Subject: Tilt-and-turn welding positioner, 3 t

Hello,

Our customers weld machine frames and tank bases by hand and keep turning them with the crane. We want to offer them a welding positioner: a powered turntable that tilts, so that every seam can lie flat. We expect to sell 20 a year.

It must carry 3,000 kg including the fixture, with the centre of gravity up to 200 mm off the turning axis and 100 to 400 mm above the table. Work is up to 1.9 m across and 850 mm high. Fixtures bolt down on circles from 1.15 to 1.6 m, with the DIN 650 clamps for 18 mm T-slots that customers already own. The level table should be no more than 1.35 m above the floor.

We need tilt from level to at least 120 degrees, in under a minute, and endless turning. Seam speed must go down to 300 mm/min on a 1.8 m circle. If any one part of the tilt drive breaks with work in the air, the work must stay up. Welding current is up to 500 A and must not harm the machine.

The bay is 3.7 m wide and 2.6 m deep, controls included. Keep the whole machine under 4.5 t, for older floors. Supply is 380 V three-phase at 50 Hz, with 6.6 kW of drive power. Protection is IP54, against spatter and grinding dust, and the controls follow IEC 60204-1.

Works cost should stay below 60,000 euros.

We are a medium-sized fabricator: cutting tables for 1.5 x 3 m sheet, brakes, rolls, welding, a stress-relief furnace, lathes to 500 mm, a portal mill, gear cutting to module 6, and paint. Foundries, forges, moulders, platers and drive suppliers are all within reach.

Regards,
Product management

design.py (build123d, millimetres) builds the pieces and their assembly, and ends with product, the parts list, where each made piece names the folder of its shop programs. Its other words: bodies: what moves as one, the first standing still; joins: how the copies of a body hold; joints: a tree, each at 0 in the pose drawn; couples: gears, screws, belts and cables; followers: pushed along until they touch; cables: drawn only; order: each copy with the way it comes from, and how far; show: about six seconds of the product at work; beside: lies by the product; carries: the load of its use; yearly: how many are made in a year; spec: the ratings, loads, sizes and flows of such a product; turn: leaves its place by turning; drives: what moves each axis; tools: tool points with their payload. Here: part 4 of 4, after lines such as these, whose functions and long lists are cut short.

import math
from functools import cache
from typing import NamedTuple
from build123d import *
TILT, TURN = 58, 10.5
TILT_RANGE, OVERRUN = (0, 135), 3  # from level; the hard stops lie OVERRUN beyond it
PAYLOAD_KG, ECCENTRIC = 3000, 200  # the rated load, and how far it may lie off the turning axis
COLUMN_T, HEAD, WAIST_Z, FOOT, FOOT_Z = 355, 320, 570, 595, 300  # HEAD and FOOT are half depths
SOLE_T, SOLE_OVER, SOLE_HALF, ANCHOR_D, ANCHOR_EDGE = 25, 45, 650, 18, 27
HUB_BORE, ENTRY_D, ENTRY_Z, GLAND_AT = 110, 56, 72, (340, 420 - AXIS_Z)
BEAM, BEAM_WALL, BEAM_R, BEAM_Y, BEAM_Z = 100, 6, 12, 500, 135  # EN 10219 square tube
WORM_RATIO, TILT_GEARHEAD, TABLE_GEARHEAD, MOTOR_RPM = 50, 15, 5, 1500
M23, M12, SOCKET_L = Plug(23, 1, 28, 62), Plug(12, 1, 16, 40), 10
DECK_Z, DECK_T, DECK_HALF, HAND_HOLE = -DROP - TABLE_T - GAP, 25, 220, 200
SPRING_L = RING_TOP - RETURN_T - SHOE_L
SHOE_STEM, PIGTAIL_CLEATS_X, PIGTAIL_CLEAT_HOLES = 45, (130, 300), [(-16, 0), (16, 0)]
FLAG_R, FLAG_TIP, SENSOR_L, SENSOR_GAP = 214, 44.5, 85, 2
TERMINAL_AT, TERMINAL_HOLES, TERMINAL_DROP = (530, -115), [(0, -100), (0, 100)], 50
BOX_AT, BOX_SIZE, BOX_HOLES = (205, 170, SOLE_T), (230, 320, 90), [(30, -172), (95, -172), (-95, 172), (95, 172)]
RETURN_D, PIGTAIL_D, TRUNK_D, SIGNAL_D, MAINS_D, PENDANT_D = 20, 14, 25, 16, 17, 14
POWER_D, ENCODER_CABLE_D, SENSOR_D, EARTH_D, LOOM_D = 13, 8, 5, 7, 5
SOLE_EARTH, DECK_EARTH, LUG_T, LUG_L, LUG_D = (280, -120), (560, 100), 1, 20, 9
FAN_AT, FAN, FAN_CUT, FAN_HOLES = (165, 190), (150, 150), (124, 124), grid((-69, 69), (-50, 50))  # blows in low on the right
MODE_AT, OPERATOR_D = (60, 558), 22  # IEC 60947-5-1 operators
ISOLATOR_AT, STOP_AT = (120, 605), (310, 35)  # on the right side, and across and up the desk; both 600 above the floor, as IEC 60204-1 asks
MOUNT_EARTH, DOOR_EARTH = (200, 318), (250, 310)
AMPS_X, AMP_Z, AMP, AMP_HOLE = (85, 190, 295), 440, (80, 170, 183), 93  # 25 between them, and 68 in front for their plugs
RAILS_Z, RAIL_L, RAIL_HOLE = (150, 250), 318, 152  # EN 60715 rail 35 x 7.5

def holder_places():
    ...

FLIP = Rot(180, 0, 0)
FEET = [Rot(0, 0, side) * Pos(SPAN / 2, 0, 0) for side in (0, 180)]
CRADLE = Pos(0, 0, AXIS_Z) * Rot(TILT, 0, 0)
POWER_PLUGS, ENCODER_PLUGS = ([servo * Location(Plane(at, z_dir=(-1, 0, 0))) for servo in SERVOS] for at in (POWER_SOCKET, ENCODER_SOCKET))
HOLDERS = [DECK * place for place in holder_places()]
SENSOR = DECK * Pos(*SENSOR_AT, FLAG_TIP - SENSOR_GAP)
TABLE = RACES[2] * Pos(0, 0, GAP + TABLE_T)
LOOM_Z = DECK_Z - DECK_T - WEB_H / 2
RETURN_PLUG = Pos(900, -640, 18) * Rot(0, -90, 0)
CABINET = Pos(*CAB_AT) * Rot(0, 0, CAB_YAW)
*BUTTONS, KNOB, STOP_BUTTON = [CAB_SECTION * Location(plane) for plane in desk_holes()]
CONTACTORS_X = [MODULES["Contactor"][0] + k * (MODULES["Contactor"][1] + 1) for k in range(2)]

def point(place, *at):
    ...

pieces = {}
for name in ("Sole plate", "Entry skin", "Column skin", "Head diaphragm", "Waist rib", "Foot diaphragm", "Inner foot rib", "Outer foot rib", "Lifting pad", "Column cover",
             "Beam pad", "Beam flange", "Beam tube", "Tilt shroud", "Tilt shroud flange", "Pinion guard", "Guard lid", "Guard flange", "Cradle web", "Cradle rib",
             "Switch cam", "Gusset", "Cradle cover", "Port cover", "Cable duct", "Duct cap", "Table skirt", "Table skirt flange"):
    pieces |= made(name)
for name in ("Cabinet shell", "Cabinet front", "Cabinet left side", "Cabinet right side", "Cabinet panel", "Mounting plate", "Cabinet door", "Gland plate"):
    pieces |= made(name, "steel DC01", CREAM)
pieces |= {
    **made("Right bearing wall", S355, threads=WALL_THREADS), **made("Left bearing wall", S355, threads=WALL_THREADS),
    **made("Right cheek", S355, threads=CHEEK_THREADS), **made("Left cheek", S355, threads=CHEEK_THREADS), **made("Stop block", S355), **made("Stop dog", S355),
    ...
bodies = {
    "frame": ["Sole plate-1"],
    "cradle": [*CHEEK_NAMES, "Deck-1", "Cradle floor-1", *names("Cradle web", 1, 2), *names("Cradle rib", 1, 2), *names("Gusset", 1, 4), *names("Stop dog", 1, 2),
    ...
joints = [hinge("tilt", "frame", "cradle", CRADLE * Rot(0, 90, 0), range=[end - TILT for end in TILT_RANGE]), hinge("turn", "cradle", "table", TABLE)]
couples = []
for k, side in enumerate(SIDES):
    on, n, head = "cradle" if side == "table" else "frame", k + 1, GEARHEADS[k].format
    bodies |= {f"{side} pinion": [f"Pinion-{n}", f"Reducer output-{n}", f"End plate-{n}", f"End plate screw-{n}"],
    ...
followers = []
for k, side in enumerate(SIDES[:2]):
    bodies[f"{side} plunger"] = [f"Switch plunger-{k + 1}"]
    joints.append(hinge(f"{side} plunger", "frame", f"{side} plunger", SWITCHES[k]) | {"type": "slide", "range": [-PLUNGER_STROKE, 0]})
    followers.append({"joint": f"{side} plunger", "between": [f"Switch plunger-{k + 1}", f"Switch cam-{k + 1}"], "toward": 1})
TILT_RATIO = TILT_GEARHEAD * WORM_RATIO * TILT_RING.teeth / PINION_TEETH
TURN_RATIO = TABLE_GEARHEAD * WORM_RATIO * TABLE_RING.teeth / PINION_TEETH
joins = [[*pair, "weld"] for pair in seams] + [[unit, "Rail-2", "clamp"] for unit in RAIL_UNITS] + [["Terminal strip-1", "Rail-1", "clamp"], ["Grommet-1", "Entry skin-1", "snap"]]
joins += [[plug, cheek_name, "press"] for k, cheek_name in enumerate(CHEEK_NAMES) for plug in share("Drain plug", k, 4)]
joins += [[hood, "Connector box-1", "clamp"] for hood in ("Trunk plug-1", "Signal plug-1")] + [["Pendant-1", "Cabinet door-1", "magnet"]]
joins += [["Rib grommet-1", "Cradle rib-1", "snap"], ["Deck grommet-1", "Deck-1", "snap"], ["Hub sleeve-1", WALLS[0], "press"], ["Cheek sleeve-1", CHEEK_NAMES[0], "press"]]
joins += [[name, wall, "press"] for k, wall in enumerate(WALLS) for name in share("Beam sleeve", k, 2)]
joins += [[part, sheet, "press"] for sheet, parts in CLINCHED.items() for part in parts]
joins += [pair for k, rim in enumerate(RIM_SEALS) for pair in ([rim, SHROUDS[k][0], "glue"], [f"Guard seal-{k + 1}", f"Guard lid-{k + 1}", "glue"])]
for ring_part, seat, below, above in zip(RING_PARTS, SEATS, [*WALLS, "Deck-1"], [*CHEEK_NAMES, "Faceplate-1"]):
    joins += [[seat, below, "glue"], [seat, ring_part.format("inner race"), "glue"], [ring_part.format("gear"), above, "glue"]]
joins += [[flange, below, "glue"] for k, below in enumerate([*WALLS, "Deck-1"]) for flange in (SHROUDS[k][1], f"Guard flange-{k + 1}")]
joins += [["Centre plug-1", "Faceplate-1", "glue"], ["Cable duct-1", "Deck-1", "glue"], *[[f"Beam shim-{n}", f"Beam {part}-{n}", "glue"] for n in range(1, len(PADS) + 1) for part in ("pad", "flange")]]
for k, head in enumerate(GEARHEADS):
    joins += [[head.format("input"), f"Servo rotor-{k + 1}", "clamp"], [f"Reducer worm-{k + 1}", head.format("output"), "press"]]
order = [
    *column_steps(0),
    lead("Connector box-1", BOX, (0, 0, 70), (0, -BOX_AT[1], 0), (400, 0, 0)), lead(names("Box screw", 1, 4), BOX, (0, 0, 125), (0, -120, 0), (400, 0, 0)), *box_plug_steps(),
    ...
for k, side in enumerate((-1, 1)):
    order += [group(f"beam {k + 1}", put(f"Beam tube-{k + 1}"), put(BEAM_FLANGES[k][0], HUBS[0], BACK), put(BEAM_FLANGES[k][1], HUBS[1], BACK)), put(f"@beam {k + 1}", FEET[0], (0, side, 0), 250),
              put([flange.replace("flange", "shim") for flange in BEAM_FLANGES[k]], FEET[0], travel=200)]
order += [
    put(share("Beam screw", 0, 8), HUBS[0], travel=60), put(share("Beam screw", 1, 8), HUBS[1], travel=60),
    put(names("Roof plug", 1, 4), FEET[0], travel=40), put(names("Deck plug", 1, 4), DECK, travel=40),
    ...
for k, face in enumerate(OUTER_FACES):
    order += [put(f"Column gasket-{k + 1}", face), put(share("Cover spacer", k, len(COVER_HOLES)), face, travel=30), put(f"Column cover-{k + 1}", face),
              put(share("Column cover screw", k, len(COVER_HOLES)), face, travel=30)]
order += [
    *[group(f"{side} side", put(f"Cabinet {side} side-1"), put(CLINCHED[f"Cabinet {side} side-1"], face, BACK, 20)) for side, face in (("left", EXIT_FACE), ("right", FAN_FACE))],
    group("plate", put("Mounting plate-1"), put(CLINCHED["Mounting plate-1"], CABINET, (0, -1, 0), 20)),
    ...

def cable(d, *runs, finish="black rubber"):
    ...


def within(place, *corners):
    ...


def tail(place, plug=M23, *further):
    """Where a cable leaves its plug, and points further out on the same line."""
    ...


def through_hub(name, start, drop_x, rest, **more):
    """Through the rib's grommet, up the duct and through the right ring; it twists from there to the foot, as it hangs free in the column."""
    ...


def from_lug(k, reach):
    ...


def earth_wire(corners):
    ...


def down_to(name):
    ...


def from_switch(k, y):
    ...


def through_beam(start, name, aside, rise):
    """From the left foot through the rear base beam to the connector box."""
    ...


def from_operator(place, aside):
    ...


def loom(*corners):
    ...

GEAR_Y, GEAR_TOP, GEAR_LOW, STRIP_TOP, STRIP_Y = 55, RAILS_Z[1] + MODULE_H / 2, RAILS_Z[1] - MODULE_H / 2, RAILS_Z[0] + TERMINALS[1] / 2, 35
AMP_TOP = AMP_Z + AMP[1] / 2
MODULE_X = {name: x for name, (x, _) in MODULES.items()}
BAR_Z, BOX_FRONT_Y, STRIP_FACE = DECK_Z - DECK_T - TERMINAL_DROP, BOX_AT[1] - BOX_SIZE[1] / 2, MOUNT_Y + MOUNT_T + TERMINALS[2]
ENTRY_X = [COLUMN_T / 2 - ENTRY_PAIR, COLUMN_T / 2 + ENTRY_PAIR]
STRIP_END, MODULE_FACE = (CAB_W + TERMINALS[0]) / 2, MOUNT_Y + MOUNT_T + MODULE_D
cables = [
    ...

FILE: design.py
    cable(SENSOR_D, ("frame", through_beam(from_switch(1, 0), "left limit", 18, -4))),
    through_hub("power", tail(POWER_PLUGS[2], M23, 70) + within(CRADLE, (600, -50, LOOM_Z)), 280, down_to("table power"), finish="orange rubber"),
    through_hub("encoder", tail(ENCODER_PLUGS[2], M23, 35), 296, down_to("table encoder"), finish="green rubber"),
    through_hub("home", tail(SENSOR * Pos(0, 0, SOCKET_L - SENSOR_L) * FLIP, M12, 110) + within(CRADLE, (600, 40, LOOM_Z - 50)), 310, down_to("home")),
    through_hub("earth", from_lug(2, 40), 322, within(FEET[0], (310, 60, 480), (310, 60, SOLE_T + BOX_SIZE[2])), finish="yellow rubber"),
    through_hub("return", within(CRADLE, (TERMINAL_AT[0] + 20, TERMINAL_AT[1], BAR_Z), (620, TERMINAL_AT[1], BAR_Z)), 256,
                within(FEET[0], (256, -40, 420), (256, -40, ENTRY_Z + 70), (ENTRY_X[1], -260, ENTRY_Z), (ENTRY_X[1], -FOOT - 90, ENTRY_Z), (50, -FOOT - 200, 52)) + within(RETURN_PLUG, (0, 0, -90), (0, 0, 0))),
    earth_wire(from_lug(0, 25) + within(FEET[0], (SOLE_EARTH[0], -25, 50), (SOLE_EARTH[0], BOX_FRONT_Y, 50))),
    earth_wire(from_lug(1, 60) + within(FEET[1], (SOLE_EARTH[0], 100, BEAM_Z), (SOLE_EARTH[0], BEAM_Y, BEAM_Z)) + within(FEET[0], (305, -BEAM_Y, BEAM_Z), (305, -200, 90), (305, BOX_FRONT_Y, 90))),
    earth_wire(from_lug(3, 40) + within(CABINET, (343, 30, MOUNT_EARTH[1]), (343, 30, STRIP_TOP + 20), (322, 30, STRIP_TOP))),
    earth_wire(from_lug(4, 20) + within(CABINET, (DOOR_EARTH[0], 200, RAILS_Z[0]), (DOOR_EARTH[0], STRIP_FACE, RAILS_Z[0]))),
    *[cable(PIGTAIL_D, ("cradle", within(holder, (0, 0, SPRING_L - SHOE_STEM), (0, 0, BAR_Z - DECK_Z)) + within(CRADLE, (TERMINAL_AT[0] - 20, place.position.Y, BAR_Z))), finish="red rubber")
      for holder, place in zip(HOLDERS, holder_places())],
    loom((345, 100, ISOLATOR_AT[1] - 25), (345, 100, 345), (MODULE_X["Breaker"], GEAR_Y, 320), (MODULE_X["Breaker"], GEAR_Y, GEAR_TOP)),
    loom((360, MODE_AT[0], MODE_AT[1] - 15), (360, MODE_AT[0], 215), (360, 28, RAILS_Z[0] + 10), (STRIP_END, 28, RAILS_Z[0] + 10)),
    loom((MODULE_X["Breaker"], GEAR_Y, GEAR_LOW), (MODULE_X["Breaker"], GEAR_Y, GEAR_LOW - 20), (CONTACTORS_X[1], GEAR_Y, GEAR_LOW - 20), (CONTACTORS_X[1], GEAR_Y, GEAR_LOW)),
    loom((CONTACTORS_X[1], GEAR_Y, GEAR_TOP), (CONTACTORS_X[1], GEAR_Y, GEAR_TOP + 20), (CONTACTORS_X[0], GEAR_Y, GEAR_TOP + 20), (CONTACTORS_X[0], GEAR_Y, GEAR_TOP)),
    loom((MODULE_X["Breaker"] - 15, GEAR_Y + 10, GEAR_TOP), (MODULE_X["Breaker"] - 15, GEAR_Y + 10, GEAR_TOP + 30), (MODULE_X["Power supply"], GEAR_Y + 10, GEAR_TOP + 30), (MODULE_X["Power supply"], GEAR_Y + 10, GEAR_TOP)),
    *[loom((MODULE_X[name], STRIP_Y, GEAR_LOW), (MODULE_X[name], STRIP_Y, STRIP_TOP)) for name in ("PLC", "Safety relay", "Power supply", "Contactor", "Breaker")],
    *[loom((x + 15, 120, AMP_Z - AMP[1] / 2), (x + 15, 120, RAILS_Z[0]), (x + 15, STRIP_FACE, RAILS_Z[0])) for x in AMPS_X],
    cable(LOOM_D, ("frame", from_operator(STOP_BUTTON, 0) + within(CABINET, (STOP_AT[0], 208, 280), (MODULE_X["Safety relay"], 208, 280), (MODULE_X["Safety relay"], 150, RAILS_Z[1]),
                                                                   (MODULE_X["Safety relay"], MODULE_FACE, RAILS_Z[1]))), finish="grey rubber"),
    *[cable(LOOM_D, ("frame", from_operator(a, 4) + from_operator(b, -4)[::-1]), finish="grey rubber") for a, b in zip(BUTTONS, [*BUTTONS[1:], KNOB])],
    cable(LOOM_D, ("frame", from_operator(BUTTONS[0], -4) + within(CABINET, (28, 137, 545), (28, 137, RAILS_Z[1] + 15), (65, 137, RAILS_Z[1] + 15), (65, MODULE_FACE, RAILS_Z[1] + 15))), finish="grey rubber"),
    loom((MODULE_X["PLC"], GEAR_Y, GEAR_TOP), (MODULE_X["PLC"], GEAR_Y, AMP_Z - AMP[1] / 2)),
    *[loom((a + 20, 135, AMP_TOP), (a + 20, 135, AMP_TOP + 20), (b - 20, 135, AMP_TOP + 20), (b - 20, 135, AMP_TOP)) for a, b in zip(AMPS_X, AMPS_X[1:])],
    loom((355, FAN_AT[0] - FAN_CUT[0] / 2 + 2, RAILS_Z[0] - 10), (355, STRIP_Y, RAILS_Z[0] - 10), (STRIP_END, STRIP_Y, RAILS_Z[0] - 10))]

product = {
    "name": "Two-column tilt-and-turn welding positioner, 3 t",
    "yearly": 20,
    "pieces": pieces, "bodies": bodies, "joins": joins, "joints": joints, "couples": couples, "followers": followers, "order": order, "cables": cables,
    # With 0.42 in the worm and 0.91 in the other gears, one servo gives 16 kN m at the tilt axis and 8 kN m at the table; the amplifiers hold each drive to
    "drives": [{"joint": "tilt", "by": ["Servo stator-1", "Servo rotor-1"], "rated": 12500, "peak": 22600, "speed": 6 * MOTOR_RPM / TILT_RATIO, "brake": True},
               {"joint": "turn", "by": ["Servo stator-3", "Servo rotor-3"], "rated": 8000, "peak": 12400, "speed": 6 * MOTOR_RPM / TURN_RATIO, "brake": True}],
    "tools": [{"on": "Faceplate-1", "at": point(TABLE, ECCENTRIC, 0, 0), "payload_kg": PAYLOAD_KG}],
    "carries": [{"on": ["Faceplate-1"], "newtons": round(9.81 * PAYLOAD_KG, -2)}],
    "beside": ["Cabinet front-1"],  # the cabinet stands on the floor by itself, tied to the machine only by its cables
    "show": [{"move": {"tilt": -TILT}, "seconds": 1.5}, {"move": {"tilt": 45 - TILT, "turn": 90}, "seconds": 1.2}, {"move": {"turn": 270}, "seconds": 1.6, "steady": True},
             {"move": {"tilt": TILT_RANGE[1] - TILT, "turn": 360}, "seconds": 1.7}, {"move": {"tilt": 0}, "seconds": 1.2}],
    "spec": {"grams": 3900000, "volts": 380, "watts": 6600, "ip": 54},
}
